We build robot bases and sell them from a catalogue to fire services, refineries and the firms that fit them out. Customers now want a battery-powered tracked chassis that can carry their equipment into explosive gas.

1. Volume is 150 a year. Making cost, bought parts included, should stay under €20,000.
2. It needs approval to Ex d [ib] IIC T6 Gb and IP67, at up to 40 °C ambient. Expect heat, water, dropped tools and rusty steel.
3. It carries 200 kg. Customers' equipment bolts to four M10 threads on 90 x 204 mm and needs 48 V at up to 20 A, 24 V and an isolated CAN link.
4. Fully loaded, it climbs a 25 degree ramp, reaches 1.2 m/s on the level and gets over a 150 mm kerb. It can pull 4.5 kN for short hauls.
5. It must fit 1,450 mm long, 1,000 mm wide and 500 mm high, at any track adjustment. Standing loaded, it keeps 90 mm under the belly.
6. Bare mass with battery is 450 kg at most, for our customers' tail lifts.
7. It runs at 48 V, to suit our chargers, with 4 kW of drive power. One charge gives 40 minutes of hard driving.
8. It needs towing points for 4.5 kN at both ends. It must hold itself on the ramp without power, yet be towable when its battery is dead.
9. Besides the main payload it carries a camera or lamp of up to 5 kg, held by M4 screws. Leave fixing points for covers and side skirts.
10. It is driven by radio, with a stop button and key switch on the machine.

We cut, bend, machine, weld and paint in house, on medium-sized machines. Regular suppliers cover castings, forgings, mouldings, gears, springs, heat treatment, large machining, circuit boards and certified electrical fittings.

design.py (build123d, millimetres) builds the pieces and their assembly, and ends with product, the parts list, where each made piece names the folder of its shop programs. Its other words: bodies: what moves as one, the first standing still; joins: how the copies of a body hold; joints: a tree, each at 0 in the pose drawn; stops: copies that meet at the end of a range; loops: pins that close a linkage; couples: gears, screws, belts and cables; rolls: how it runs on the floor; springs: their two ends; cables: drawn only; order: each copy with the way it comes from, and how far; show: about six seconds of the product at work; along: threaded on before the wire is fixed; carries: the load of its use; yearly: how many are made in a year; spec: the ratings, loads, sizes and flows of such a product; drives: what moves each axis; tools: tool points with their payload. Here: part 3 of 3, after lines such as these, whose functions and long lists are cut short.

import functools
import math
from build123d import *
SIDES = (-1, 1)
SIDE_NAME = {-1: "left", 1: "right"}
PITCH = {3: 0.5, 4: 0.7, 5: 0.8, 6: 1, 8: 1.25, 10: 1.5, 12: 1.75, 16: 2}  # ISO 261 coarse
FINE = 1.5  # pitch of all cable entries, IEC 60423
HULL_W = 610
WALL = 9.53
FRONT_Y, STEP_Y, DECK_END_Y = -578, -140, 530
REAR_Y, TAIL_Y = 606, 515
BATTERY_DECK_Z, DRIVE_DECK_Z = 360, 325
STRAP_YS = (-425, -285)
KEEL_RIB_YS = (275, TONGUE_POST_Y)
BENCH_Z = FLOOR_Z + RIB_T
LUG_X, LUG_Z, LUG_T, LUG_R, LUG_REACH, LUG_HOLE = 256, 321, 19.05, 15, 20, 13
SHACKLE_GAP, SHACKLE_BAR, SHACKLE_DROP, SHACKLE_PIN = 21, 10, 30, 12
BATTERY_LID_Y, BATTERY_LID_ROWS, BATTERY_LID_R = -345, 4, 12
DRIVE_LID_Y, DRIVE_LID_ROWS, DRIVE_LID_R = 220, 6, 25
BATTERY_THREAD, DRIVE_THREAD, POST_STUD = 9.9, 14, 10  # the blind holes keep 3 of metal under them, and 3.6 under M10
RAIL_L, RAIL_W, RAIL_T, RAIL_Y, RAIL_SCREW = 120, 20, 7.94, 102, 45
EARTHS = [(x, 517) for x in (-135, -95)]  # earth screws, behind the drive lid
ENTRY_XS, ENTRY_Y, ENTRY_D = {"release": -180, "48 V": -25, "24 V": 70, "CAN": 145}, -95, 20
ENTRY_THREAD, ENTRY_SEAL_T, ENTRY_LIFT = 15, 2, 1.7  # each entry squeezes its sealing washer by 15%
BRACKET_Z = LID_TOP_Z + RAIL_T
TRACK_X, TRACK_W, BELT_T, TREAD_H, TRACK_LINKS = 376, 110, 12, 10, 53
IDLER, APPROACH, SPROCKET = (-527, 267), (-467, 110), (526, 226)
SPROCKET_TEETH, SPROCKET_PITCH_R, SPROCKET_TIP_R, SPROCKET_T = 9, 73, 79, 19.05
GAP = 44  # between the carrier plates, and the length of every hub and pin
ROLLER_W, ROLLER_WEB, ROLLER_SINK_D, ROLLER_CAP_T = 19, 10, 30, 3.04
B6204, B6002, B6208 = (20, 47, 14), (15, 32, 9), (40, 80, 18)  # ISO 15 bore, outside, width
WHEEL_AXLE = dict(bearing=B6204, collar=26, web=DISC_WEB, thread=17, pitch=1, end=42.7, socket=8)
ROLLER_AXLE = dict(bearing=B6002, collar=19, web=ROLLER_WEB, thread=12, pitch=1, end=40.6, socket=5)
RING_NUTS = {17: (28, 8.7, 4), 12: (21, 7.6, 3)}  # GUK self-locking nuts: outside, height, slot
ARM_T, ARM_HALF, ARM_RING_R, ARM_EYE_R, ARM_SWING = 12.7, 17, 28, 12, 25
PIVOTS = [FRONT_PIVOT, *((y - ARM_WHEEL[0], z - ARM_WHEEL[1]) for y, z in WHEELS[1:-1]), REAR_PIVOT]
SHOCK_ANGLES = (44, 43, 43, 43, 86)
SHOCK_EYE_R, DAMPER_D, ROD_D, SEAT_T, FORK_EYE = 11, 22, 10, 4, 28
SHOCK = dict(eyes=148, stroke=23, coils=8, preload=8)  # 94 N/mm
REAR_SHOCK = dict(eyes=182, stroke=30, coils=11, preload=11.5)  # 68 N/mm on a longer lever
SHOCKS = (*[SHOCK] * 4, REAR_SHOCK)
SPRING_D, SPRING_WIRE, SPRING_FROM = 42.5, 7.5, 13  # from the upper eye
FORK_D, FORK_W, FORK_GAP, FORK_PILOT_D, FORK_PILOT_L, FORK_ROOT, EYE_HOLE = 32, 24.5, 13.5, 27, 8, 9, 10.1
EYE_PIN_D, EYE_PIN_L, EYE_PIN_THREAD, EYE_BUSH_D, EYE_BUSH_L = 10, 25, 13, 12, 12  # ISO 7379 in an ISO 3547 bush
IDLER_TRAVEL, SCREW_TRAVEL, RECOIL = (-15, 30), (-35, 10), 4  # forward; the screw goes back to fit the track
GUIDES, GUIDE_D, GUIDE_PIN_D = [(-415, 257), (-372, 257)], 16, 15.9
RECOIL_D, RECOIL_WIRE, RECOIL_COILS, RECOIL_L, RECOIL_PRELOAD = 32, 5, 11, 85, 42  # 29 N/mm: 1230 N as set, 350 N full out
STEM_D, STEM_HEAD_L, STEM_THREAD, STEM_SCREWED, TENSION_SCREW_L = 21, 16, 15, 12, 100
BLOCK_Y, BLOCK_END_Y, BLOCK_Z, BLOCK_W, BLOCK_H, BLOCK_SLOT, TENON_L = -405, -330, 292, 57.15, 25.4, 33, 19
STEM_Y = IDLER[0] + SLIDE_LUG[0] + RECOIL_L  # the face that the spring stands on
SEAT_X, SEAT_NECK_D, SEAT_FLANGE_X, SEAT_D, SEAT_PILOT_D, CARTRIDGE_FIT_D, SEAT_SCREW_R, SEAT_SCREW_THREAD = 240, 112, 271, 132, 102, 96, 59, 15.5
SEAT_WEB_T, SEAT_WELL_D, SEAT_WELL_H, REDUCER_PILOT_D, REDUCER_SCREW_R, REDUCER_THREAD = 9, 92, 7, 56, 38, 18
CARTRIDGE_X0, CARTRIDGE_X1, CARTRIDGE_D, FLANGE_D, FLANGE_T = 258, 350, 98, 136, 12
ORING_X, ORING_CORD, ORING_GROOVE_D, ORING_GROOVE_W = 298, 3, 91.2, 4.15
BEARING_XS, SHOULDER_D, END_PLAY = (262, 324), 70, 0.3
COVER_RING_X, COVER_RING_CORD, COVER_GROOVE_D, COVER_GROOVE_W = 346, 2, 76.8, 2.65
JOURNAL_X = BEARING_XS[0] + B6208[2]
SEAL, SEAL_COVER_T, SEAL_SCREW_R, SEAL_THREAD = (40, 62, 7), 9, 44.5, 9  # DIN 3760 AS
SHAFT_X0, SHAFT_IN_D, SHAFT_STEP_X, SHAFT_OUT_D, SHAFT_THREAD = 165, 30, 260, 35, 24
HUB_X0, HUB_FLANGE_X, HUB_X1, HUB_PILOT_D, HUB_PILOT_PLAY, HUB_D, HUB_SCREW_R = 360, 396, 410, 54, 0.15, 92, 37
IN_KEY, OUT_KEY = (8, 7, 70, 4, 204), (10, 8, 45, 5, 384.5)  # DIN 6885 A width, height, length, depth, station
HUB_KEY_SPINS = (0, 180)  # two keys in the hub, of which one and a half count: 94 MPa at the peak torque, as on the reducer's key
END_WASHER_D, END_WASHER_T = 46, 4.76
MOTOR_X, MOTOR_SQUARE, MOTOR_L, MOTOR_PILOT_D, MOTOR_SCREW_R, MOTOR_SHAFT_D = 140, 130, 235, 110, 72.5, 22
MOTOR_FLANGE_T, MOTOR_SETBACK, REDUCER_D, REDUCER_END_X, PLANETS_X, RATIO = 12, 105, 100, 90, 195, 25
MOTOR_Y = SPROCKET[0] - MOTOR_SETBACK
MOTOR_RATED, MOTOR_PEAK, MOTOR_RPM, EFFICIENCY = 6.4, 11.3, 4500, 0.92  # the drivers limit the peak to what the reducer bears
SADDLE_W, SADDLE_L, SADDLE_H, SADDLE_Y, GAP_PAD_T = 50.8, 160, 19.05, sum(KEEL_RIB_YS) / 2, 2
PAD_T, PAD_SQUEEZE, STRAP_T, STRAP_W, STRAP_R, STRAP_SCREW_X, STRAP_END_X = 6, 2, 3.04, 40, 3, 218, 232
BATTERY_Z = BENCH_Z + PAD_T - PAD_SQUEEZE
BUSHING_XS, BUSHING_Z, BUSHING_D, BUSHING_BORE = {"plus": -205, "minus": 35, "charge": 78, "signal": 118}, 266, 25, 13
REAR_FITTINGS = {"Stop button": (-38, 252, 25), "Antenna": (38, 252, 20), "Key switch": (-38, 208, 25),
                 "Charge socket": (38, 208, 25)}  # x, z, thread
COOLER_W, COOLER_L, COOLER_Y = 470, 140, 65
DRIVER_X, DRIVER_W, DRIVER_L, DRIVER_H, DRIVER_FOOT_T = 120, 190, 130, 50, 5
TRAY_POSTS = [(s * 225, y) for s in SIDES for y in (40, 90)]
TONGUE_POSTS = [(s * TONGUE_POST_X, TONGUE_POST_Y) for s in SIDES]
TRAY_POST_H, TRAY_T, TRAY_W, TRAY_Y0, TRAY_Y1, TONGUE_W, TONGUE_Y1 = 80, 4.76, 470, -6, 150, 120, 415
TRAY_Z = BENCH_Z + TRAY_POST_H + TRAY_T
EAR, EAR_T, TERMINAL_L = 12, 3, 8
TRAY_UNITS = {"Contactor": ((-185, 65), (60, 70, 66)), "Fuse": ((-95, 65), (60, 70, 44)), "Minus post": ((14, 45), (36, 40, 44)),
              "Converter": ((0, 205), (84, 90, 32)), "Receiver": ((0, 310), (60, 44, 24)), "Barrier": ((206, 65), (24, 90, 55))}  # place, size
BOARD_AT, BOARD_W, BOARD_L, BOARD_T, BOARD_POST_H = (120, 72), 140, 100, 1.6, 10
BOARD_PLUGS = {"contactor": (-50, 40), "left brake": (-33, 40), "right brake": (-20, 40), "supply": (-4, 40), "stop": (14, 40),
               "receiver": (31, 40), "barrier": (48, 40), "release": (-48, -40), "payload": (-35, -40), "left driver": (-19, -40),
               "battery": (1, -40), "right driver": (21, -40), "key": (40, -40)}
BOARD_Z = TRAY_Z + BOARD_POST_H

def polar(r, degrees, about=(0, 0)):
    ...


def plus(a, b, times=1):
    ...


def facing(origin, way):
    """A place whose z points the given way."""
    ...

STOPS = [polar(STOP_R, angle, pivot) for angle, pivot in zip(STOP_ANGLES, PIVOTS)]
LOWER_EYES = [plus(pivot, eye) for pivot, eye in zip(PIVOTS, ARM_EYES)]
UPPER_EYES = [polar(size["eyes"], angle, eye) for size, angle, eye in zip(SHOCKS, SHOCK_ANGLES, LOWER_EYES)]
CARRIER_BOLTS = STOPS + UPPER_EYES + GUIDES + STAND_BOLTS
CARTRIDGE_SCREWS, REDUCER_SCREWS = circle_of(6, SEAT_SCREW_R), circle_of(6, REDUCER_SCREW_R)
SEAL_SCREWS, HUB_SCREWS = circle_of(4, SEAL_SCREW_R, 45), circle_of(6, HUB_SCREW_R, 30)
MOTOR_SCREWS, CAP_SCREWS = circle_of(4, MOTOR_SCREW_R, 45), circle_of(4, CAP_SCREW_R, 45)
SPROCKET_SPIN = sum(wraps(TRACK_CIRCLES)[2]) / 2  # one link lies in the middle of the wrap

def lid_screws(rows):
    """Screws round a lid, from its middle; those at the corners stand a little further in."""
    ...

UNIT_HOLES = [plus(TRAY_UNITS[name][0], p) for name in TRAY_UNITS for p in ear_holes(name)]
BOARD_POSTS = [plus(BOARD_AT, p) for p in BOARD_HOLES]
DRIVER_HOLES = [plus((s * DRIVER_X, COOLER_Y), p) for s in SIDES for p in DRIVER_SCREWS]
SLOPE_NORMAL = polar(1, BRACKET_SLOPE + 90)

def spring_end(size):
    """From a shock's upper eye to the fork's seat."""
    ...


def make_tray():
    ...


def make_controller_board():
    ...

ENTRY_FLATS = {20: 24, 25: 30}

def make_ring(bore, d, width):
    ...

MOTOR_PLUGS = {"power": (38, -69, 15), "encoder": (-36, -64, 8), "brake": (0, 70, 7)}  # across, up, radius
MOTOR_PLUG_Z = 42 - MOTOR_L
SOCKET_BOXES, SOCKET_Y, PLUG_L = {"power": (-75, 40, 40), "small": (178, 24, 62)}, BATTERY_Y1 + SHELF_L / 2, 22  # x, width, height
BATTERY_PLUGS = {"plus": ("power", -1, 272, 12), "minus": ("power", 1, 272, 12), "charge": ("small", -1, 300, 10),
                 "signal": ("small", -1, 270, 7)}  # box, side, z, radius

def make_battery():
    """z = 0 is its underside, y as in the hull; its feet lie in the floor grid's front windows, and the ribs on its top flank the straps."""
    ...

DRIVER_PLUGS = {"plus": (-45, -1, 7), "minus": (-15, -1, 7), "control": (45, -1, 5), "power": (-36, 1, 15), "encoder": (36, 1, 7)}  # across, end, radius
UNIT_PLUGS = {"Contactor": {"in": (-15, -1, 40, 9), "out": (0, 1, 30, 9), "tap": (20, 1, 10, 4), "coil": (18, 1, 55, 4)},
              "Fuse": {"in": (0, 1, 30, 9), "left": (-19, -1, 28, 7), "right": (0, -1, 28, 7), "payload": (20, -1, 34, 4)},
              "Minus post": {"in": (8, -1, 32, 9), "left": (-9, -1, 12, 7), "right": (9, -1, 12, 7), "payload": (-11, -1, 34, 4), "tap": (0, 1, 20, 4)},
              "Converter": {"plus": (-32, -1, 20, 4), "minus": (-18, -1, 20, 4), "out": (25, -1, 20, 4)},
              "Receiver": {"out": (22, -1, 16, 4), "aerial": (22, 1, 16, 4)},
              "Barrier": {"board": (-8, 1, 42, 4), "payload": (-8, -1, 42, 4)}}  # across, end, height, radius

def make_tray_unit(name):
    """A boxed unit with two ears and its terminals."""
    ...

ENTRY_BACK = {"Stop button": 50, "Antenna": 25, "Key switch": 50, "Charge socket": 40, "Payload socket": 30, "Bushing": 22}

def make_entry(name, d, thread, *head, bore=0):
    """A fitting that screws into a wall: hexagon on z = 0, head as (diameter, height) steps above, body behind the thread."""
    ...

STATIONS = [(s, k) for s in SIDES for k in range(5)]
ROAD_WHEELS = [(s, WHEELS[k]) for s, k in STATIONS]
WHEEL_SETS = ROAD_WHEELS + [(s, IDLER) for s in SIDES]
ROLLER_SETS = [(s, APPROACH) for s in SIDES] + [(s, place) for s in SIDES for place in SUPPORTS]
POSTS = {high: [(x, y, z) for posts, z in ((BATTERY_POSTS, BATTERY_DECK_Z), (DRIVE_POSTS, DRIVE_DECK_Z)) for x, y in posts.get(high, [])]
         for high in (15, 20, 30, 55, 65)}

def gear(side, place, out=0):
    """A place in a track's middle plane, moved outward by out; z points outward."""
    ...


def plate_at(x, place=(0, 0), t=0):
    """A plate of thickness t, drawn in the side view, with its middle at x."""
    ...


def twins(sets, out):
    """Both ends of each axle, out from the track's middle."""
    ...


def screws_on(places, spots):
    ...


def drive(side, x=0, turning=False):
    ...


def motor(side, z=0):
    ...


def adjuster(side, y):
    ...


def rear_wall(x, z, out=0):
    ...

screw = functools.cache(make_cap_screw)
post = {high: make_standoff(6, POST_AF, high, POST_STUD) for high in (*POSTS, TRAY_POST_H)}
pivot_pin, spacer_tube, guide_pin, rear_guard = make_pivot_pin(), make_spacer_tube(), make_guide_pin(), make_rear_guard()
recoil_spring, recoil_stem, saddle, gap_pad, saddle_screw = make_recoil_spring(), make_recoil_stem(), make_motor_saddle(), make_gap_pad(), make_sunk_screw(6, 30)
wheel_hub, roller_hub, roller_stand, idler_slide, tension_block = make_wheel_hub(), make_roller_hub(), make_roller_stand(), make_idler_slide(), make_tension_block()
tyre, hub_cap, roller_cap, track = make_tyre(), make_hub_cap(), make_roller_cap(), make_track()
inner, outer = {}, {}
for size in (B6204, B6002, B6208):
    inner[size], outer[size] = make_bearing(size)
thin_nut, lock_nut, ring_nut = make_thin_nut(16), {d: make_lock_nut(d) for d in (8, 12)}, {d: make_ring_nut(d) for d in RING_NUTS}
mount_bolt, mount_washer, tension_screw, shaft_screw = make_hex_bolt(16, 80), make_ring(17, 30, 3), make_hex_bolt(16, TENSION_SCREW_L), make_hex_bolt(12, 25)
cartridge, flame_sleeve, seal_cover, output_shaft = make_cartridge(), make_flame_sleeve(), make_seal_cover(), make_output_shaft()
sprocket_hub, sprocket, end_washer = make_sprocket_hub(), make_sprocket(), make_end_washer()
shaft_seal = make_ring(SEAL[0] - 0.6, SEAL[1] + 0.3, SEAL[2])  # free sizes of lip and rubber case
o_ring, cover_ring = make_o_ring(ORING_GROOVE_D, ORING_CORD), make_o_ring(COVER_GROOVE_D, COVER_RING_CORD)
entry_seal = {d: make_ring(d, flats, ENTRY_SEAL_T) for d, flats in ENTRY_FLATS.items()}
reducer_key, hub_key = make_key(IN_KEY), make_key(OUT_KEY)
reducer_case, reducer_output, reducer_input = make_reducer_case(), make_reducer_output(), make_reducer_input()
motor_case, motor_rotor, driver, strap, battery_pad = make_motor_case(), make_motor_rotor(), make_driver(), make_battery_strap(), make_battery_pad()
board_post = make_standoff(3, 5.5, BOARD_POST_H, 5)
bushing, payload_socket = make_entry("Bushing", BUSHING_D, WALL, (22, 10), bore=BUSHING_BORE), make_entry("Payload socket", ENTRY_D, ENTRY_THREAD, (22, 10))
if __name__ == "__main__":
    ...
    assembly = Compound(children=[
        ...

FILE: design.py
        *[p * ring_nut[ROLLER_AXLE["thread"]] for p in twins(ROLLER_SETS, GAP / 2 + ROLLER_WEB)],  # Roller nut
        *[p * roller_cap for p in twins(ROLLER_SETS, GAP / 2 + ROLLER_W)],  # Roller cap
        *[p * screw(5, 12) for p in screws_on(twins(ROLLER_SETS, GAP / 2 + ROLLER_W + ROLLER_CAP_T), CAP_SCREWS)],  # Roller screw
        *[plate_at(s * TRACK_X, IDLER) * idler_slide for s in SIDES],  # Idler slide
        *[gear(s, p) * guide_pin for s in SIDES for p in STOPS + GUIDES],  # Guide pin
        *[Pos(s * TRACK_X, BLOCK_Y, BLOCK_Z) * tension_block for s in SIDES],  # Tension block
        *[adjuster(s, STEM_Y - RECOIL_L) * recoil_spring for s in SIDES],  # Recoil spring
        *[adjuster(s, STEM_Y) * recoil_stem for s in SIDES],  # Recoil stem
        *[adjuster(s, STEM_Y + STEM_HEAD_L - STEM_SCREWED + TENSION_SCREW_L) * tension_screw for s in SIDES],  # Tension screw
        *[adjuster(s, BLOCK_END_Y) * thin_nut for s in SIDES],  # Tension nut
        *[plate_at(s * TRACK_X) * track for s in SIDES],  # Track

        *[Pos(s * MOTOR_X, SADDLE_Y, BENCH_Z + SADDLE_H) * saddle for s in SIDES],  # Motor saddle
        *[Pos(s * MOTOR_X, y, BENCH_Z + SADDLE_H) * saddle_screw for s in SIDES for y in KEEL_RIB_YS],  # Saddle screw
        *[Pos(s * MOTOR_X, SADDLE_Y, BENCH_Z + SADDLE_H) * gap_pad for s in SIDES],  # Gap pad
        *[motor(s) * motor_case for s in SIDES],  # Motor case
        *[motor(s) * motor_rotor for s in SIDES],  # Motor rotor
        *[motor(s, -MOTOR_FLANGE_T) * Pos(x, y) * Rot(180, 0, 0) * screw(8, 25) for s in SIDES for x, y in MOTOR_SCREWS],  # Motor screw
        *[drive(s) * reducer_case for s in SIDES],  # Reducer case
        *[motor(s) * reducer_input for s in SIDES],  # Reducer input
        *[drive(s, 0, True) * reducer_output for s in SIDES],  # Reducer output
        *[p * screw(8, 25) for p in screws_on([drive(s, SEAT_X + SEAT_WEB_T) for s in SIDES], REDUCER_SCREWS)],  # Reducer screw
        *[drive(s) * cartridge for s in SIDES],  # Cartridge
        *[drive(s, JOURNAL_X) * flame_sleeve for s in SIDES],  # Flame sleeve
        *[drive(s, ORING_X) * o_ring for s in SIDES],  # Cartridge ring
        *[p * screw(8, 35) for p in screws_on([drive(s, HULL_W / 2 + FLANGE_T) for s in SIDES], CARTRIDGE_SCREWS)],  # Cartridge screw
        *[drive(s, x) * outer[B6208] for s in SIDES for x in BEARING_XS],  # Drive outer ring
        *[drive(s, x) * inner[B6208] for s in SIDES for x in BEARING_XS],  # Drive inner ring
        *[drive(s, CARTRIDGE_X1) * seal_cover for s in SIDES],  # Seal cover
        *[drive(s, COVER_RING_X) * cover_ring for s in SIDES],  # Cover ring
        *[drive(s, CARTRIDGE_X1 + SEAL_COVER_T - SEAL[2]) * shaft_seal for s in SIDES],  # Shaft seal
        *[p * screw(4, 16) for p in screws_on([drive(s, CARTRIDGE_X1 + SEAL_COVER_T) for s in SIDES], SEAL_SCREWS)],  # Seal screw
        *[drive(s, 0, True) * output_shaft for s in SIDES],  # Output shaft
        *[drive(s, IN_KEY[4], True) * Pos(SHAFT_IN_D / 2 - IN_KEY[3], 0) * reducer_key for s in SIDES],  # Reducer key
        *[drive(s, OUT_KEY[4], True) * Rot(0, 0, spin) * Pos(SHAFT_OUT_D / 2 - OUT_KEY[3], 0) * hub_key for s in SIDES for spin in HUB_KEY_SPINS],  # Hub key
        *[drive(s, 0, True) * sprocket_hub for s in SIDES],  # Sprocket hub
        *[drive(s, TRACK_X - SPROCKET_T / 2, True) * sprocket for s in SIDES],  # Sprocket
        *[p * screw(8, 25) for p in screws_on([drive(s, HUB_FLANGE_X, True) for s in SIDES], HUB_SCREWS)],  # Sprocket screw
        *[drive(s, HUB_X1) * end_washer for s in SIDES],  # End washer
        *[drive(s, HUB_X1 + END_WASHER_T) * shaft_screw for s in SIDES],  # Shaft screw

        Pos(0, 0, BATTERY_Z) * make_battery(),  # Battery-1
        *[Pos(0, y, BENCH_Z) * battery_pad for y in STRAP_YS],  # Battery pad
        *[Pos(0, y, BENCH_Z) * strap for y in STRAP_YS],  # Battery strap
        *[Pos(s * STRAP_SCREW_X, y, BENCH_Z + STRAP_T) * screw(8, 16) for y in STRAP_YS for s in SIDES],  # Strap screw
        *[facing((x, STEP_Y - WALL, BUSHING_Z), (0, -1, 0)) * bushing for x in BUSHING_XS.values()],  # Bushing
        *[Pos(s * DRIVER_X, COOLER_Y, BENCH_Z) * driver for s in SIDES],  # Driver
        *[Pos(x, y, BENCH_Z + DRIVER_FOOT_T) * screw(6, 16) for x, y in DRIVER_HOLES],  # Driver screw

        *[Pos(x, y, BENCH_Z) * post[TRAY_POST_H] for x, y in TRAY_POSTS + TONGUE_POSTS],  # Tray post
        Pos(0, 0, TRAY_Z) * make_tray(),  # Tray-1
        *[Pos(x, y, TRAY_Z) * screw(6, 12) for x, y in TRAY_POSTS + TONGUE_POSTS],  # Tray screw
        Pos(*TRAY_UNITS["Fuse"][0], TRAY_Z) * make_tray_unit("Fuse"),  # Fuse-1
        Pos(*TRAY_UNITS["Contactor"][0], TRAY_Z) * make_tray_unit("Contactor"),  # Contactor-1
        Pos(*TRAY_UNITS["Minus post"][0], TRAY_Z) * make_tray_unit("Minus post"),  # Minus post-1
        Pos(*TRAY_UNITS["Converter"][0], TRAY_Z) * make_tray_unit("Converter"),  # Converter-1
        Pos(*TRAY_UNITS["Receiver"][0], TRAY_Z) * make_tray_unit("Receiver"),  # Receiver-1
        Pos(*TRAY_UNITS["Barrier"][0], TRAY_Z) * make_tray_unit("Barrier"),  # Barrier-1
        *[Pos(x, y, TRAY_Z + EAR_T) * screw(4, 8) for x, y in UNIT_HOLES],  # Unit screw
        *[Pos(x, y, TRAY_Z) * board_post for x, y in BOARD_POSTS],  # Board post
        Pos(*BOARD_AT, BOARD_Z) * make_controller_board(),  # Controller board-1
        *[Pos(x, y, BOARD_Z + BOARD_T) * screw(3, 6) for x, y in BOARD_POSTS],  # Board screw
        *[Pos(x, ENTRY_Y, DRIVE_DECK_Z + ENTRY_LIFT) * payload_socket for x in ENTRY_XS.values()],  # Payload socket
        *[Pos(x, ENTRY_Y, DRIVE_DECK_Z) * entry_seal[ENTRY_D] for x in ENTRY_XS.values()],  # Entry seal 20
        *[rear_wall(x, z) * entry_seal[d] for x, z, d in REAR_FITTINGS.values() if d == 20],  # Entry seal 20
        *[rear_wall(x, z) * entry_seal[d] for x, z, d in REAR_FITTINGS.values() if d == 25],  # Entry seal 25
        rear_wall(*REAR_FITTINGS["Stop button"][:2], ENTRY_LIFT) * make_entry("Stop button", 25, ENTRY_THREAD, (24, 16), (40, 12)),  # Stop button-1
        rear_wall(*REAR_FITTINGS["Antenna"][:2], ENTRY_LIFT) * make_entry("Antenna", 20, ENTRY_THREAD, (22, 8), (18, 20)),  # Antenna-1
        rear_wall(*REAR_FITTINGS["Key switch"][:2], ENTRY_LIFT) * make_entry("Key switch", 25, ENTRY_THREAD, (28, 16)),  # Key switch-1
        rear_wall(*REAR_FITTINGS["Charge socket"][:2], ENTRY_LIFT) * make_entry("Charge socket", 25, ENTRY_THREAD, (26, 10), (30, 16)),  # Charge socket-1
        *[Pos(x, y, DRIVE_DECK_Z) * make_ring(8.4, 16, 1.6) for x, y in EARTHS],  # Earth washer
        *[Pos(x, y, DRIVE_DECK_Z + 1.6) * screw(8, 12) for x, y in EARTHS],  # Earth screw
    ])


# ---------------------------------------------------------------- the product
def share(piece, index, each=1):
    """The names of the index-th run of each copies of a piece."""
    return [f"{piece}-{index * each + n + 1}" for n in range(each)]


def one(piece, index):
    return f"{piece}-{index + 1}"


def kit(index, **counts):
    """The index-th run of several pieces; an underscore stands for a blank."""
    return [name for piece, each in counts.items() for name in share(piece.replace("_", " "), index, each)]


def put(copies, way=None, travel=60):
    return {"put": copies if isinstance(copies, list) else [copies], **({"from": list(way), "travel": travel} if way else {})}


def group(name, steps, way=None, travel=60):
    return [{"group": name, "steps": steps}, put("@" + name, way, travel)]


def thread(male, d, z0, z1, at=(0, 0), pitch=None):
    return {"male": male, "d": d, "pitch": pitch or PITCH[d], "from": [*at, z0], "to": [*at, z1]}


def made(material, finish, *names, **more):
    return {name: {"folder": name.lower().replace(" ", "_"), "material": material, "finish": finish, **more} for name in names}


def bought(what, *names, **more):
    return {name: {"bought": what, **more} for name in names}


def standoff(name, d, high, stud):
    return bought(f"hex standoff M{d} x {high}, male-female", name, material="steel", finish="blackened steel",
                  threads=[thread(True, d, 0, -stud), thread(False, d, high, high - min(2 * d + 1, high - 3))])


def ring_nut_piece(name, **axle_sizes):
    d, pitch = axle_sizes["thread"], axle_sizes["pitch"]
    return bought(f"self-locking shaft nut GUK M{d} x {pitch}, with nylon insert", name, material="steel", finish=BRIGHT,
                  threads=[thread(False, d, 0, RING_NUTS[d][1], pitch=pitch)])


def bearing_pieces(name, number, size, grams):
    what = "ball bearing {}-2RS, {} x {} x {}".format(number, *size)
    return {**bought(what, f"{name} outer ring", material="steel", finish="steel", grams=round(2 * grams / 3)),
            **bought(what, f"{name} inner ring", material="steel", finish="steel", grams=round(grams / 3))}


def damper_pieces(name, size, grams, rod_grams):
    what = f"hydraulic damper {DAMPER_D} x {size['stroke'] + 10} stroke, with eye, spring seat and M10 rod end"
    rod_end = thread(True, ROD_D, spring_end(size) + FORK_ROOT - 1, spring_end(size) - FORK_PILOT_L)
    return {**bought(what, name, material="steel", finish="blackened steel", grams=grams),
            **bought(what, f"{name} rod", material="steel", finish="blackened steel", grams=rod_grams, threads=[rod_end])}


def entry(what, name, d, length, grams, finish="nickel"):
    return bought(what, name, material="brass", finish=finish, grams=grams, threads=[thread(True, d, 0, -length, pitch=FINE)])


PAINT, BRIGHT = "#161616 paint", "zinc steel"
MOTOR = ("brushless servo motor 130 flange, 48 V 2 kW 3000 rpm (4500 at most), with 100 A power plug, Hall sensors, encoder, thermistor "
         "and 24 V spring-applied brake of 10 N m")
REDUCER = "right-angle planetary reducer 25:1, 260 N m, hollow output 30, face mounted"
PIECES = {
    **made("mild steel S235", PAINT, "Cooling pad", "Tow lug", "Handle", "Payload rail", "Bracket foot",
           "Bracket cheek", "Bracket cover", "Bracket plate", "Bracket peg", "Carrier bridge", "Skirt bar", "Wheel disc", "Idler disc", "Roller disc",
           "Hub cap", "Roller cap", "Cartridge", "Seal cover"),
    **made("structural steel S355", PAINT, "Tub", "Side plate", "Bulkhead", "Battery deck", "Drive deck", "Deck beam", "Floor rib", "Keel", "Drive seat",
           "Carrier boss", "Rear guard", "Battery lid", "Drive lid", "Carrier plate", "Front arm", "Swing arm", "Rear arm", "Pivot boss", "Wheel hub",
           "Roller hub"),
    **made("mild steel S235", BRIGHT, "End washer", "Battery strap", "Shock fork", "Recoil stem"),
    **made("structural steel S355", BRIGHT, "Tension block", "Mount spacer"),
    **made("spring steel", PAINT, "Shock spring", "Rear spring", "Recoil spring"),
    **made("aluminium 5052-H32", "aluminium", "Tray"),
    **made("aluminium 6061-T6", "aluminium", "Motor saddle"),
    **made("stainless steel 303", "stainless steel", "Pivot pin"),
    **made("alloy steel 42CrMo4", BRIGHT, "Spacer tube", "Guide pin"),
    **made("alloy steel 42CrMo4", "blackened steel", "Wheel axle", "Roller axle", "Output shaft"),
    **made("steel C45", PAINT, "Sprocket hub", "Sprocket"),
    **made("aluminium 6061-T6", "black anodised aluminium", "Roller stand"),
    **made("aluminium 7075-T6", "black anodised aluminium", "Idler slide"),
    **made("phosphor bronze", "bronze", "Flame sleeve"),
    **made("rubber NR", "black rubber", "Tyre"),
    **made("TPU", "black rubber", "Bump buffer"),
    **made("foam", "black rubber", "Battery pad"),
    **made("FR4", "green", "Controller board"),
    **made("structural steel S355", PAINT, "Floor grid"),
    **bought("rubber track 110 x 51 x 53 with steel cords and links, antistatic and flame-retardant", "Track", material="rubber", finish="#181818 rubber", grams=8500),
    **bought("silicone O-ring cord 3, spliced to a ring", "Battery lid cord", "Drive lid cord", material="silicone", finish="black rubber"),
    **bought("forged D shackle 10, bow", "Shackle", material="steel", finish="blackened steel",
             threads=[{"male": False, "d": 12, "pitch": 1.75, "from": [SHACKLE_GAP / 2, 0, 0], "to": [SHACKLE_GAP / 2 + SHACKLE_BAR, 0, 0]}]),
    **bought("screw pin M12 for a D shackle 10", "Shackle pin", material="steel", finish="blackened steel",
             threads=[thread(True, 12, -SHACKLE_GAP - SHACKLE_BAR, -SHACKLE_GAP - 2 * SHACKLE_BAR)]),
    **{name: piece for high in POSTS for name, piece in standoff(f"Cover post {high}", 6, high, POST_STUD).items()},
    **standoff("Tray post", 6, TRAY_POST_H, POST_STUD),
    **standoff("Board post", 3, BOARD_POST_H, 5),
    # Class 12.9, zinc flake coated. At the test pressure of 1.5 MPa, prying included, the worst M10 of the drive lid sees 42 kN and
    # yields at 64; the worst M8 of the battery lid sees 33 and yields at 40, but its thread in the deck yields at about 25.
    # Before release the battery lid needs M8 x 25 and a deck 21 thick.
    **{name: {"bought": f"{size} 12.9", "finish": BRIGHT} for name, size in {
        "Lid screw": "ISO4762 M8x20", "Drive lid screw": "ISO4762 M10x25", "Cartridge screw": "ISO4762 M8x35", "Carrier bolt": "ISO4762 M8x70"}.items()},
    **{name: {"bought": size, "finish": "stainless steel"} for name, size in {
        "Handle screw": "ISO4762 M5x30", "Fitting screw": "ISO4762 M6x16", "Bracket screw": "ISO4762 M5x12",
        "Peg screw": "ISO4762 M6x25", "Mount washer": "ISO7089 M16", "Mount bolt": "ISO4017 M16x80",
        "Carrier nut": "ISO7040 M8", "Pivot bolt": "ISO4762 M12x80", "Pivot nut": "ISO7040 M12", "Fork nut": "ISO7040 M8",
        "Cap screw": "ISO4762 M5x20", "Roller screw": "ISO4762 M5x12", "Tension screw": f"ISO4017 M16x{TENSION_SCREW_L}",
        "Tension nut": "ISO4035 M16", "Saddle screw": "ISO10642 M6x30", "Motor screw": "ISO4762 M8x25",
        "Reducer screw": "ISO4762 M8x25", "Seal screw": "ISO4762 M4x16", "Sprocket screw": "ISO4762 M8x25",
        "Shaft screw": "ISO4017 M12x25", "Strap screw": "ISO4762 M8x16", "Driver screw": "ISO4762 M6x16", "Tray screw": "ISO4762 M6x12",
        "Unit screw": "ISO4762 M4x8", "Board screw": "ISO4762 M3x6", "Earth washer": "ISO7089 M8", "Earth screw": "ISO4762 M8x12"}.items()},
    **bought("shoulder screw ISO 7379 10 x 25, M8", "Fork bolt", material="steel", finish=BRIGHT,
             threads=[thread(True, 8, -EYE_PIN_L, -EYE_PIN_L - EYE_PIN_THREAD)]),
    **ring_nut_piece("Wheel nut", **WHEEL_AXLE),
    **ring_nut_piece("Roller nut", **ROLLER_AXLE),
    **bearing_pieces("Wheel", 6204, B6204, 110),
    **bearing_pieces("Roller", 6002, B6002, 30),
    **bearing_pieces("Drive", 6208, B6208, 370),
    **bought("circlip DIN 472 47 x 1.75", "Wheel circlip", material="spring steel", finish="blackened steel", flexible=True),
    **bought("circlip DIN 472 32 x 1.2", "Roller circlip", material="spring steel", finish="blackened steel", flexible=True),
    **bought("flanged oil-filled bronze bush ISO 2795, 25 x 30 x 20", "Pivot bush", material="bronze", finish="bronze"),
    **bought("wrapped PTFE-lined bush ISO 3547, 10 x 12 x 12", "Eye bush", material="bronze", finish="bronze"),
    **bought("parallel key DIN 6885 A 8 x 7 x 70", "Reducer key", material="steel", finish="steel"),
    **bought("parallel key DIN 6885 A 10 x 8 x 45", "Hub key", material="steel", finish="steel"),
    **bought("double-lip shaft seal DIN 3760 AS 40 x 62 x 7, NBR", "Shaft seal", material="rubber NBR", finish="black rubber"),
    **bought("ORING 91x3", "Cartridge ring", material="rubber NBR"),
    **bought("ORING 76x2", "Cover ring", material="rubber NBR"),
    **{name: piece for d in ENTRY_FLATS for name, piece in bought(f"sealing washer for M{d} entries, {ENTRY_SEAL_T} thick", f"Entry seal {d}",
                                                                  material="rubber EPDM", finish="black rubber").items()},
    **damper_pieces("Damper", SHOCK, 240, 50),
    **damper_pieces("Rear damper", REAR_SHOCK, 290, 55),
    **bought(MOTOR, "Motor case", material="aluminium", finish="black anodised aluminium", grams=8500),
    **bought(MOTOR, "Motor rotor", material="steel", finish="steel", grams=2500),
    **bought(REDUCER, "Reducer case", material="steel", finish="grey paint", grams=9000,
             threads=[{"male": False, "d": 8, "pitch": 1.25, "from": [-MOTOR_SETBACK, y, MOTOR_X + z], "to": [18 - MOTOR_SETBACK, y, MOTOR_X + z]}
                      for y, z in MOTOR_SCREWS] + [thread(False, 8, SEAT_X, SEAT_X - REDUCER_THREAD, p) for p in REDUCER_SCREWS]),
    **bought(REDUCER, "Reducer input", material="steel", finish="steel", grams=550),
    **bought(REDUCER, "Reducer output", material="steel", finish="steel", grams=1950),
    **bought("self-adhesive silicone thermal gap pad 2 thick, 3 W/mK", "Gap pad", material="silicone", finish="grey rubber"),
    **bought("LiFePO4 battery pack 48 V 100 Ah in a flameproof case, with BMS protection, thermistors, CAN, 125 A fuse, service plug, "
             "key-switched isolating contactor and switched charge port with 32 A fuse", "Battery", material="steel", finish="blue paint", grams=46000),
    **bought("servo driver 48 V, 60 A rated, 120 A peak, with field weakening, CAN, safe torque off, encoder and Hall inputs", "Driver",
             material="aluminium", finish="aluminium", grams=1400),
    **bought("fuse block 80 V with two 80 A fuses and one of 20 A", "Fuse", material="PBT-GF30 V0", finish="red plastic", grams=300),
    **bought("main contactor 48 V 250 A, coil 24 V 8 W, with mirror contact, precharge relay and resistor, and 5 A fused tap", "Contactor",
             material="PBT-GF30 V0", finish="black plastic", grams=560),
    **bought("insulated power post 250 A", "Minus post", material="PBT-GF30 V0", finish="black plastic", grams=120),
    **bought("isolated DC-DC converter 48 V to 24 V 150 W", "Converter", material="aluminium", finish="aluminium", grams=380),
    **bought("radio receiver 5 V with serial output and 0.5 s failsafe", "Receiver", material="ABS", finish="grey plastic", grams=50),
    **bought("galvanically isolating intrinsic safety barrier [Ex ib] for CAN, 24 V 1 W", "Barrier", material="PA6", finish="blue plastic", grams=140),
    **entry("Ex d potted line bushing M25 x 1.5", "Bushing", BUSHING_D, WALL, 110),
    **entry("Ex d socket M20 x 1.5 with cap, 60 V 20 A", "Payload socket", ENTRY_D, ENTRY_THREAD, 100, "blackened steel"),
    **entry("Ex d mushroom stop button switch M25 x 1.5, 24 V 6 A, two normally closed contacts", "Stop button", 25, ENTRY_THREAD, 220, "red plastic"),
    **entry("Ex d key switch M25 x 1.5, 48 V 2 A", "Key switch", 25, ENTRY_THREAD, 200),
    **entry("Ex d charge socket M25 x 1.5 with cap, 58 V 25 A", "Charge socket", 25, ENTRY_THREAD, 230),
    **entry("stub antenna on an Ex d [ia] coupler M20 x 1.5 with blocking capacitors", "Antenna", 20, ENTRY_THREAD, 120, "black plastic"),
}

UPWARD, BACKWARD, FORWARD, ACROSS = (0, 0, 1), (0, 1, 0), (0, -1, 0), [1, 0, 0]
bodies, joins, joints, stops, loops, couples, springs, drives = {"hull": []}, [], [], [], [], [], [], []


def hinge(name, on, x, place, copies, **more):
    bodies[name] = copies
    joints.append({"name": name, "type": "hinge", "on": on, "moves": name, "at": [x, *place], "axis": ACROSS, **more})


def wheel_set(size, n, name, on, discs):
    """Puts the n-th wheel or roller set into its housing, and gives the steps that build it."""
    s, place = (WHEEL_SETS if size == "Wheel" else ROLLER_SETS)[n]
    clips, outers, inners, nuts = (share(f"{size} {part}", n, 2) for part in ("circlip", "outer ring", "inner ring", "nut"))
    caps, screws = (share("Hub cap", n, 2), share("Cap screw", n, 8)) if size == "Wheel" else (share("Roller cap", n, 2), share("Roller screw", n, 8))
    shaft = one(f"{size} axle", n)
    bodies[on] += clips + outers
    hinge(name, on, s * TRACK_X, place, [shaft, *inners, *nuts, *caps, *screws, *discs[0], *discs[1]])
    joins.extend([ring, shaft, "press"] for ring in inners)
    couples.append({"follows": name, "drive": f"{SIDE_NAME[s]} track", "between": [discs[0][-1], one("Sprocket", s > 0)], "belt": one("Track", s > 0)})
    ends = [(way, 0, 0) for way in SIDES]
    steps = [put(clips[0], ends[0]), put(clips[1], ends[1]), put([outers[0], inners[0]], ends[0]), put(shaft, ends[1], 100), put([outers[1], inners[1]], ends[1])]
    for e, way in enumerate(ends):
        steps += group(f"{name} disc {e + 1}", [put(discs[e][0]), {"put": discs[e][1:], "in_place": "poured"}], way) if discs[e][1:] else [put(discs[e], way)]
        steps += [put(nuts[e], way), put(caps[e], way), put(screws[4 * e:4 * e + 4], way)]
    return steps


def guide_pins(s):
    """The pins that stop one side's five arms, then the two that carry its idler slide."""
    return share("Guide pin", s > 0, len(STOPS + GUIDES))


def station(s, k):
    """An arm with its wheel and shock; gives the steps that build it."""
    n, side, x, outward = STATIONS.index((s, k)), SIDE_NAME[s], s * TRACK_X, (s, 0, 0)
    name, axis, down = f"{side} arm {k + 1}", [0, *polar(1, SHOCK_ANGLES[k])], [0, *polar(-1, SHOCK_ANGLES[k])]
    plate = one("Front arm", s > 0) if k == 0 else one("Rear arm", s > 0) if k == 4 else one("Swing arm", 3 * (s > 0) + k - 1)
    boss, housing, eye_bush = kit(n, Pivot_boss=1, Wheel_hub=1, Eye_bush=1)
    cylinder, piston, spring = (kit(s > 0, Rear_damper=1, Rear_damper_rod=1, Rear_spring=1) if k == 4 else
                                kit(4 * (s > 0) + k, Damper=1, Damper_rod=1, Shock_spring=1))
    bushes, front, pin = share("Pivot bush", n, 2), [one("Roller hub", s > 0)] * (k == 0), guide_pins(s)[k]
    hinge(name, "hull", x, PIVOTS[k], [plate, boss, housing, *bushes, eye_bush, *front], range=[0, ARM_SWING], holds_by="load")
    joins.extend([[plate, piece, "weld"] for piece in (boss, housing, *front)] + [[bush, boss, "press"] for bush in bushes])  # MAG fillets
    joins.append([eye_bush, plate, "press"])
    joins.extend([one("Wheel disc", 2 * n + e), one("Tyre", 2 * n + e), "overmould"] for e in (0, 1))
    stops.extend({"joint": name, "at": end, "between": [plate, pin]} for end in (0, ARM_SWING))
    body, rod = f"{side} damper {k + 1}", f"{side} damper rod {k + 1}"
    hinge(body, "hull", x, UPPER_EYES[k], [cylinder])
    bodies[rod] = [piston, *kit(n, Bump_buffer=1, Shock_fork=1, Fork_bolt=1, Fork_nut=1)]
    joints.append({"name": rod, "type": "slide", "on": body, "moves": rod, "at": [x, *LOWER_EYES[k]], "axis": axis})
    loops.append({"between": [rod, name], "at": [x, *LOWER_EYES[k]], "axis": ACROSS})
    springs.append({"copy": spring, "from": [body, [x, *polar(-SPRING_FROM, SHOCK_ANGLES[k], UPPER_EYES[k])]],
                    "to": [rod, [x, *polar(-spring_end(SHOCKS[k]), SHOCK_ANGLES[k], UPPER_EYES[k])]]})
    steps = [put(plate), put(boss, outward), put(housing, outward), *[put(hub, outward) for hub in front], put(bushes[0], (-1, 0, 0)), put(bushes[1], (1, 0, 0)),
             put(eye_bush, outward, 20),
             *group(f"{side} shock {k + 1}", [put([cylinder, piston]), put(one("Bump buffer", n), down), put(spring, down, 145),
                                              put(one("Shock fork", n), down)], axis),
             put(one("Fork bolt", n), outward), put(one("Fork nut", n), (-s, 0, 0))]
    steps += wheel_set("Wheel", n, f"{side} wheel {k + 1}", name, [kit(2 * n + e, Wheel_disc=1, Tyre=1) for e in (0, 1)])
    if front:
        steps += wheel_set("Roller", s > 0, f"{side} approach roller", name, [share("Roller disc", 2 * (s > 0) + e) for e in (0, 1)])
    return steps


def track_drive(s):
    """Motor, reducer, cartridge and sprocket of one side; gives the steps that put them into the hull."""
    i, side, outward, inward = int(s > 0), SIDE_NAME[s], (s, 0, 0), (-s, 0, 0)
    name, rotor = f"{side} track", f"{side} rotor"
    hinge(name, "hull", s * TRACK_X, SPROCKET, kit(i, Output_shaft=1, Reducer_output=1, Reducer_key=1, Hub_key=2, Drive_inner_ring=2, Sprocket_hub=1,
                                                   Sprocket=1, Sprocket_screw=6, End_washer=1, Shaft_screw=1))
    bodies[rotor] = kit(i, Motor_rotor=1, Reducer_input=1)
    joints.append({"name": rotor, "type": "hinge", "on": "hull", "moves": rotor, "at": [s * MOTOR_X, MOTOR_Y, SPROCKET[1]], "axis": [0, 1, 0]})
    couples.append({"follows": rotor, "drive": name, "ratio": s * RATIO, "between": kit(i, Reducer_input=1, Reducer_output=1), "unit": True})
    # 147 N m rated and 260 peak on a radius of 73: both tracks pull 4.0 kN at 0.9 m/s, of which a laden climb of 30 degrees takes 3.8,
    # and 7.1 kN at peak; on the level they run up to 1.4 m/s. Each brake holds 250 N m.
    drives.append({"joint": name, "by": kit(i, Motor_case=1, Motor_rotor=1), "rated": round(MOTOR_RATED * RATIO * EFFICIENCY),
                   "peak": round(MOTOR_PEAK * RATIO * EFFICIENCY), "speed": MOTOR_RPM * 6 / RATIO, "brake": True})
    rings = [[one("Drive outer ring", 2 * i + e), one("Drive inner ring", 2 * i + e)] for e in (0, 1)]
    shaft, housing = one("Output shaft", i), one("Cartridge", i)
    joins.extend([[one("Flame sleeve", i), housing, "press"], [one("Shaft seal", i), one("Seal cover", i), "press"], *[[r[1], shaft, "press"] for r in rings]])
    joins.append([one("Motor saddle", i), one("Gap pad", i), "glue"])
    keys = [put(key, (0, *polar(1, SPROCKET_SPIN + spin)), 20) for key, spin in zip(kit(i, Reducer_key=1, Hub_key=2), (0, *HUB_KEY_SPINS))]
    return [put(one("Motor saddle", i), UPWARD, 220), put(share("Saddle screw", i, 2), UPWARD, 220), put(one("Gap pad", i), UPWARD, 220),
            {"group": f"{side} gear motor", "steps": [put(kit(i, Reducer_case=1, Reducer_input=1, Reducer_output=1)),
                                                      put(kit(i, Motor_case=1, Motor_rotor=1), FORWARD, 70), put(share("Motor screw", i, 4), FORWARD, 30)]},
            {"put": [f"@{side} gear motor"], "path": [[-12 * s, 0, 0], [0, -145, 0], [0, 0, 220]]},
            put(share("Reducer screw", i, len(REDUCER_SCREWS)), outward, 90),
            *group(f"{side} cartridge", [
                put(housing), put(one("Cartridge ring", i), inward),
                *group(f"{side} shaft", [put(shaft), put(rings[0], inward, 130)], outward, 200),
                put(one("Flame sleeve", i), outward, 140), put(rings[1], outward, 90),
                *group(f"{side} seal", [put(one("Seal cover", i)), put(one("Shaft seal", i), outward, 20),
                                        put(one("Cover ring", i), inward, 20)], outward, 80),
                put(share("Seal screw", i, 4), outward, 30), *keys], outward, 160),
            put(share("Cartridge screw", i, 6), outward, 70),
            *group(f"{side} sprocket", [put(one("Sprocket hub", i)), put(one("Sprocket", i), inward), put(share("Sprocket screw", i, 6), outward, 30)], outward),
            put(one("End washer", i), outward, 20), put(one("Shaft screw", i), outward, 30)]


def carrier(s):
    """The running gear of one side, stacked on the outer plate's bolts; gives the steps that build and fit it."""
    i, side, x, outward, inward = int(s > 0), SIDE_NAME[s], s * TRACK_X, (s, 0, 0), (-s, 0, 0)
    outer_plate, inner_plate = share("Carrier plate", i, 2)
    joins.extend([outer_plate, piece, "weld"] for piece in kit(i, Skirt_bar=4, Carrier_bridge=1))
    slide, tensioner, screw = one("Idler slide", i), f"{side} tensioner", f"{side} tension screw"
    block, stem, spring = kit(i, Tension_block=1, Recoil_stem=1, Recoil_spring=1)
    bodies[tensioner], bodies[screw] = [slide], [one("Tension screw", i), stem]
    joints.append({"name": tensioner, "type": "slide", "on": "hull", "moves": tensioner, "at": [x, *GUIDES[0]], "axis": list(FORWARD),
                   "range": [-RECOIL, IDLER_TRAVEL[1]], "holds_by": "load"})  # the track holds the idler against its spring
    stops.extend([{"joint": tensioner, "at": -RECOIL, "between": [slide, stem]},
                  {"joint": tensioner, "at": IDLER_TRAVEL[1], "between": [slide, guide_pins(s)[-1]]}])
    springs.append({"copy": spring, "from": [tensioner, [x, STEM_Y - RECOIL_L, BLOCK_Z]], "to": [screw, [x, STEM_Y, BLOCK_Z]]})
    # The screw follows the idler forward as the track wears. Its lock nut is slackened before it is turned
    back, forward = (360 * travel / PITCH[16] for travel in SCREW_TRAVEL)
    joints.append({"name": screw, "type": "screw", "on": "hull", "moves": screw, "at": [x, BLOCK_END_Y, BLOCK_Z], "axis": list(FORWARD),
                   "pitch": PITCH[16], "range": [back, forward], "after": {tensioner: SCREW_TRAVEL[1] - RECOIL}})
    stops.extend([{"joint": screw, "at": back, "between": [stem, block]}, {"joint": screw, "at": forward, "between": [stem, slide]}])
    steps = [put(outer_plate), put(share("Skirt bar", i, 4), outward), put(one("Carrier bridge", i), UPWARD),
             put(kit(i, Carrier_bolt=len(CARRIER_BOLTS), Pivot_bolt=5), outward, 90),
             put(kit(i, Pivot_pin=5, Spacer_tube=5, Mount_spacer=3) + guide_pins(s), inward, 90)]
    for k in range(5):
        steps += group(f"{side} station {k + 1}", station(s, k), inward, 120)
    for n in (2 * i, 2 * i + 1):
        name, stand = f"{side} support roller {n % 2 + 1}", one("Roller stand", n)
        steps += group(name, [put(stand), *wheel_set("Roller", 2 + n, name, "hull", [share("Roller disc", 4 + 2 * n + e) for e in (0, 1)])], inward, 120)
    adjusting = [put(one("Tension screw", i)), put(one("Tension nut", i), FORWARD, TENSION_SCREW_L), put(block, FORWARD, TENSION_SCREW_L),
                 put(stem, FORWARD), put(spring, FORWARD, RECOIL_L)]
    idling = wheel_set("Wheel", len(ROAD_WHEELS) + i, f"{side} idler", tensioner, [share("Idler disc", 2 * i + e) for e in (0, 1)])
    steps += group(f"{side} idler", [put(slide), *idling, *group(f"{side} adjuster", adjusting, UPWARD, 80)], inward, 120)
    steps += [put(inner_plate, inward), put(kit(i, Carrier_nut=len(CARRIER_BOLTS), Pivot_nut=5), inward, 30)]
    return [*group(f"{side} carrier", steps, outward, 150), put(share("Mount washer", i, 3), outward, 20), put(share("Mount bolt", i, 3), outward, 90),
            {"put": [one("Track", i)], "in_place": "wound"}]  # it is endless, and is levered on with the idler drawn back


# The hull is MAG welded all round, its decks from inside as well; then it is stress relieved, machined, pressure tested and coated, as is
# the drive lid with its rails. Through bolts and axles have self-locking nuts; screws in tapped holes, the forks on their rods and the
# stems on their screws are set with a medium threadlocker.
joins += [["Tub-1", piece, "weld"] for piece in kit(0, Side_plate=2, Bulkhead=1, Battery_deck=1, Drive_deck=1, Floor_rib=len(KEEL_RIB_YS), Cooling_pad=1, Keel=1, Tow_lug=2,
                                                    Rear_guard=2)]
joins += [[one("Side plate", i), piece, "weld"] for i in (0, 1) for piece in (*kit(i, Drive_seat=1, Carrier_boss=3), "Bulkhead-1", "Battery deck-1", "Drive deck-1", "Deck beam-1")]
joins += [["Bulkhead-1", piece, "weld"] for piece in kit(0, Battery_deck=1, Drive_deck=1, Keel=1)]
joins += [["Keel-1", piece, "weld"] for piece in ("Cooling pad-1", *share("Floor rib", 0, len(KEEL_RIB_YS)))]
# The grid has unbroken fillets of leg 7 round its outline and in each window; the one along its heel joins it to the bulkhead.
joins += [["Floor grid-1", piece, "weld"] for piece in kit(0, Tub=1, Bulkhead=1)]
joins += [["Drive deck-1", piece, "weld"] for piece in kit(0, Keel=1, Deck_beam=1)] + [["Drive lid-1", rail, "weld"] for rail in share("Payload rail", 0, 2)]
joins += [["Bracket foot-1", cheek, "weld"] for cheek in share("Bracket cheek", 0, 2)]
joins += [["Floor grid-1", pad, "glue"] for pad in share("Battery pad", 0, len(STRAP_YS))]
order = [put("Tub-1"), put(kit(0, Floor_rib=len(KEEL_RIB_YS), Cooling_pad=1), UPWARD, 260), put("Keel-1", ACROSS, 330),
         put("Bulkhead-1", UPWARD, 260), put("Floor grid-1", UPWARD, 260), put(share("Tow lug", 0, 2), FORWARD), put(share("Rear guard", 0, 2), BACKWARD)]
for i, s in enumerate(SIDES):
    order += group(f"{SIDE_NAME[s]} wall", [put(one("Side plate", i)), put(one("Drive seat", i), (-s, 0, 0)), put(share("Carrier boss", i, 3), (s, 0, 0))], (s, 0, 0), 80)
order += [*group("drive deck", [put("Drive deck-1"), put("Deck beam-1", (0, 0, -1))], UPWARD), put("Battery deck-1", UPWARD),
          {"put": share("Bushing", 0, 4), "path": [[0, -80, 0], [0, 0, 140]]},
          put(share("Entry seal 20", 0, 4), UPWARD), put(share("Payload socket", 0, 4), UPWARD), *track_drive(-1), *track_drive(1),
          put([one("Entry seal 20", 4), *share("Entry seal 25", 0, 3)], BACKWARD), put([f"{name}-1" for name in REAR_FITTINGS], BACKWARD),
          put(share("Earth washer", 0, len(EARTHS)), UPWARD), put(share("Earth screw", 0, len(EARTHS)), UPWARD),
          put(share("Driver", 0, 2), UPWARD, 220), put(kit(0, Driver_screw=8, Tray_post=6), UPWARD, 220),
          *group("tray", [put("Tray-1"), put([f"{name}-1" for name in TRAY_UNITS] + share("Board post", 0, 4), UPWARD), put("Controller board-1", UPWARD),
                          put(kit(0, Unit_screw=len(UNIT_HOLES), Board_screw=4), UPWARD)], UPWARD, 130),
          put(share("Tray screw", 0, 6), UPWARD, 130), put(share("Battery pad", 0, 2), UPWARD, 240), put("Battery-1", UPWARD, 240),
          put(share("Battery strap", 0, 2), UPWARD, 240), put(share("Strap screw", 0, 4), UPWARD, 240), *carrier(-1), *carrier(1),
          put(["Battery lid cord-1", "Drive lid cord-1"], UPWARD), put("Battery lid-1", UPWARD),
          *group("drive lid", [put("Drive lid-1"), put(share("Payload rail", 0, 2), UPWARD)], UPWARD),
          put(kit(0, Lid_screw=len(lid_screws(BATTERY_LID_ROWS)), Drive_lid_screw=len(lid_screws(DRIVE_LID_ROWS))), UPWARD),
          put([*kit(0, Handle=4, Bracket_peg=1), *[name for high in POSTS for name in share(f"Cover post {high}", 0, len(POSTS[high]))]], UPWARD),
          *group("bracket", [put("Bracket foot-1"), put(share("Bracket cheek", 0, 2), UPWARD), put("Bracket cover-1", UPWARD), put(share("Bracket screw", 0, 4), (0, *SLOPE_NORMAL)),
                             put("Bracket plate-1", BACKWARD), put(share("Bracket screw", 1, 4), BACKWARD)], UPWARD),
          put(kit(0, Handle_screw=8, Fitting_screw=4, Peg_screw=1), UPWARD, 100), put(share("Shackle", 0, 2), FORWARD)]
for i, s in enumerate(SIDES):
    hinge(f"{SIDE_NAME[s]} shackle", "hull", s * LUG_X, (FRONT_Y - LUG_REACH, LUG_Z), kit(i, Shackle=1, Shackle_pin=1), slack=True)
    order.append(put(one("Shackle pin", i), (-s, 0, 0)))


def cable(d, colour, *points):
    return {"d": d, "finish": f"{colour} rubber", "through": [["hull", list(place), list(way)] for place, way in points]}


def backward(end):
    """A terminal that a cable runs into."""
    return end[0], tuple(-v for v in end[1])


def unit_plug(name, plug):
    (x, y), size = TRAY_UNITS[name]
    across, end, z, _ = UNIT_PLUGS[name][plug]
    return (x + across, y + end * (size[1] / 2 + TERMINAL_L), TRAY_Z + z), (0, end, 0)


def driver_plug(s, plug):
    across, end, _ = DRIVER_PLUGS[plug]
    return (s * DRIVER_X + across, COOLER_Y + end * (DRIVER_L / 2 + TERMINAL_L), BENCH_Z + DRIVER_H / 2), (0, end, 0)


def motor_socket(s, plug):
    across, z, _ = MOTOR_PLUGS[plug]
    return (s * MOTOR_X - across, MOTOR_Y + MOTOR_PLUG_Z, SPROCKET[1] + z), BACKWARD


def board_plug(plug):
    return (*plus(BOARD_AT, BOARD_PLUGS[plug]), BOARD_Z + BOARD_T), UPWARD


def from_battery(name):
    """From a plug on the pack, in a bend that lets it be drawn, and through its bushing."""
    box, way, z, _ = BATTERY_PLUGS[name]
    x, wide, _ = SOCKET_BOXES[box]
    return [((x + way * (wide / 2 + PLUG_L), SOCKET_Y, z), (way, 0, 0)),
            *[((BUSHING_XS[name], y, BUSHING_Z), BACKWARD) for y in (STEP_Y - WALL - 16, STEP_Y + 13)]]


def deck_entry(name, aside=0):
    return (ENTRY_XS[name] + aside, ENTRY_Y, DRIVE_DECK_Z + ENTRY_LIFT - ENTRY_BACK["Payload socket"]), UPWARD


def rear_fitting(name):
    x, z, _ = REAR_FITTINGS[name]
    return (x, REAR_Y + ENTRY_LIFT - ENTRY_BACK[name], z), BACKWARD


LEFTWARD, RIGHTWARD = (-1, 0, 0), (1, 0, 0)
# Rails and what they feed
#   The key switch works the isolating contactor inside the pack, by way of the board and the signal cable: with the key out, or the
#   service plug drawn, nothing outside the pack's case is live.
#   48 V, 115 A rated, 190 A for ten seconds, fused at 125 A in the pack (35 mm2): bushing, main contactor, fuse block; back by the minus post.
#   48 V, 47 A rated, 83 A peak, fused at 80 A (25 mm2): fuse block to each driver. 48 V, fused at 20 A (4 mm2): to a payload socket.
#   48 V, fused at 5 A: the tap ahead of the main contactor to the converter.
#   24 V, 4 A: converter to the controller board; there fused at 2 A for a payload socket, and at 3 A for the rest. One contact of the
#   stop button lies in the 24 V of the contactor's coil (0.33 A), its precharge relay and both brakes (0.7 A each), whose other leads
#   the board switches; the other lies in the safe-torque-off line of both drivers. The board reads both, and the contactor's mirror contact.
#   24 V, 1.4 A from outside: the release socket opens both brakes of a dead robot, so that it can be towed; it feeds nothing else.
#   5 V, 0.2 A: board to receiver, in its signal cable. The antenna's own coupler blocks all but radio frequency.
#   Each motor: three phases (47 A rated, 83 A peak; 3 x 16 mm2, screened) and encoder, Hall sensors and thermistor from its driver;
#   brake from the board.
#   CAN: board to each driver, to the battery's management, and with 24 V to the barrier, from whose far end a blue lead goes to a payload socket.
#   58 V, 25 A, fused at 32 A in the pack: charge socket to the pack's charge port, which is dead until it finds a charger.
cables = [
    cable(12, "red", *from_battery("plus"), backward(unit_plug("Contactor", "in"))),
    cable(12, "black", *from_battery("minus"), backward(unit_plug("Minus post", "in"))),
    cable(12, "red", unit_plug("Contactor", "out"), ((-140, 153, 255), RIGHTWARD), backward(unit_plug("Fuse", "in"))),
    cable(10, "red", unit_plug("Fuse", "left"), ((-140, -60, 209), (-1, 0, -1.7)), backward(driver_plug(-1, "plus"))),
    cable(10, "red", unit_plug("Fuse", "right"), ((0, -92, 205), (1, 0, -0.3)), backward(driver_plug(1, "plus"))),
    cable(10, "black", unit_plug("Minus post", "left"), ((-75, -62, 200), (-1, 0, -0.65)), backward(driver_plug(-1, "minus"))),
    cable(10, "black", unit_plug("Minus post", "right"), ((66, -62, 198), (1, 0, -0.9)), backward(driver_plug(1, "minus"))),
    cable(5, "red", unit_plug("Fuse", "payload"), ((-45, -60, 262), (0.5, -1, 0)), deck_entry("48 V", -3)),
    cable(5, "black", unit_plug("Minus post", "payload"), ((-18, -60, 268), (-0.3, -1, 0)), deck_entry("48 V", 3)),

    cable(3, "red", unit_plug("Contactor", "tap"), ((-140, 128, 235), RIGHTWARD), ((-55, 128, 238), RIGHTWARD), backward(unit_plug("Converter", "plus"))),
    cable(3, "black", unit_plug("Minus post", "tap"), backward(unit_plug("Converter", "minus"))),
    cable(4, "red", board_plug("supply"), ((93, 125, 263), LEFTWARD), ((45, 128, 250), (-1, 0.1, -0.2)), backward(unit_plug("Converter", "out"))),
    cable(5, "grey", board_plug("contactor"), ((35, 118, 276), LEFTWARD), ((-135, 136, 280), LEFTWARD), backward(unit_plug("Contactor", "coil"))),
    cable(4, "grey", board_plug("left brake"), ((45, 150, 297), (-1, 0.3, 0)), ((-105, 176, 297), LEFTWARD), motor_socket(-1, "brake")),
    cable(4, "grey", board_plug("right brake"), ((120, 155, 294), (0.4, 1, 0.1)), motor_socket(1, "brake")),
    cable(5, "yellow", board_plug("stop"), ((100, 150, 286), (-1, 0.6, 0)), ((0, 250, 288), BACKWARD), ((-25, 420, 280), BACKWARD), rear_fitting("Stop button")),
    cable(3, "grey", board_plug("receiver"), ((115, 145, 272), (-1, 0.5, 0)), ((30, 235, 270), (-0.3, 1, 0)), backward(unit_plug("Receiver", "out"))),
    cable(4, "grey", board_plug("barrier"), ((180, 185, 282), RIGHTWARD), backward(unit_plug("Barrier", "board"))),
    cable(4, "blue", unit_plug("Barrier", "payload"), ((170, -68, 266), (-1, -1, 0)), deck_entry("CAN")),
    cable(4, "red", board_plug("payload"), ((82, -10, 284), FORWARD), ((72, -70, 276), FORWARD), deck_entry("24 V")),
    cable(4, "grey", board_plug("release"), ((40, 8, 284), LEFTWARD), ((-150, -70, 274), (-1, -1, 0)), deck_entry("release")),
    cable(3, "black", unit_plug("Receiver", "aerial"), rear_fitting("Antenna")),
    cable(4, "grey", board_plug("key"), ((130, 60, 298), (-1, 1, 0)), ((-50, 210, 275), BACKWARD), ((-56, 430, 244), (0, 1, -0.2)), rear_fitting("Key switch")),
    cable(9, "orange", *from_battery("charge"), ((42, 4, 206), BACKWARD), ((25, 400, 207), BACKWARD), rear_fitting("Charge socket")),
    cable(5, "grey", *from_battery("signal"), ((121, 4, 266), BACKWARD), backward(board_plug("battery"))),
    cable(4, "grey", board_plug("left driver"), ((59, -7, 255), (-0.6, -1, 0)), ((-10, -83, 188), LEFTWARD), backward(driver_plug(-1, "control"))),
    cable(4, "grey", board_plug("right driver"), ((150, 6, 260), FORWARD), ((160, -42, 208), (0, 0, -1)), backward(driver_plug(1, "control"))),
    *[cable(d, colour, driver_plug(s, plug), motor_socket(s, plug)) for s in SIDES for plug, d, colour in (("power", 20, "orange"), ("encoder", 6, "green"))],
]

product = {
    "name": "Explosion-proof tracked robot chassis",
    "yearly": 150,
    "pieces": PIECES,
    "bodies": bodies,
    "joins": joins,
    "joints": joints,
    "stops": stops,
    "loops": loops,
    "couples": couples,
    "springs": springs,
    "rolls": {"along": list(FORWARD), "wheels": [[f"{SIDE_NAME[s]} wheel 3", one("Tyre", 2 * STATIONS.index((s, 2)))] for s in SIDES],
              "driven_by": "left wheel 3"},
    "carries": [{"on": ["Battery lid-1", "Drive lid-1"], "newtons": 2000}],
    "drives": drives,
    "tools": [{"on": "Payload rail-1", "at": [0, DRIVE_LID_Y - RAIL_Y, BRACKET_Z], "payload_kg": 200}],
    "cables": cables,
    "order": order,
    "show": [{"move": {"left track": 540, "right track": 540}, "seconds": 2},
             *[{"move": {f"{SIDE_NAME[s]} arm {k + 1}": ARM_SWING * (k in lifted) for s, k in STATIONS}, "seconds": 0.7} for lifted in ((0, 1), (2, 3, 4), ())],
             {"move": {"left track": 0, "right track": 0}, "seconds": 2}],
    "spec": {"grams": 450000, "volts": 48, "watts": 4000, "ip": 67, "loads": [{"on": "Tow lug-1", "newtons": 4500, "way": list(FORWARD)},
                                                                             {"on": "Rear guard-1", "newtons": 4500, "way": list(BACKWARD)}]},
}
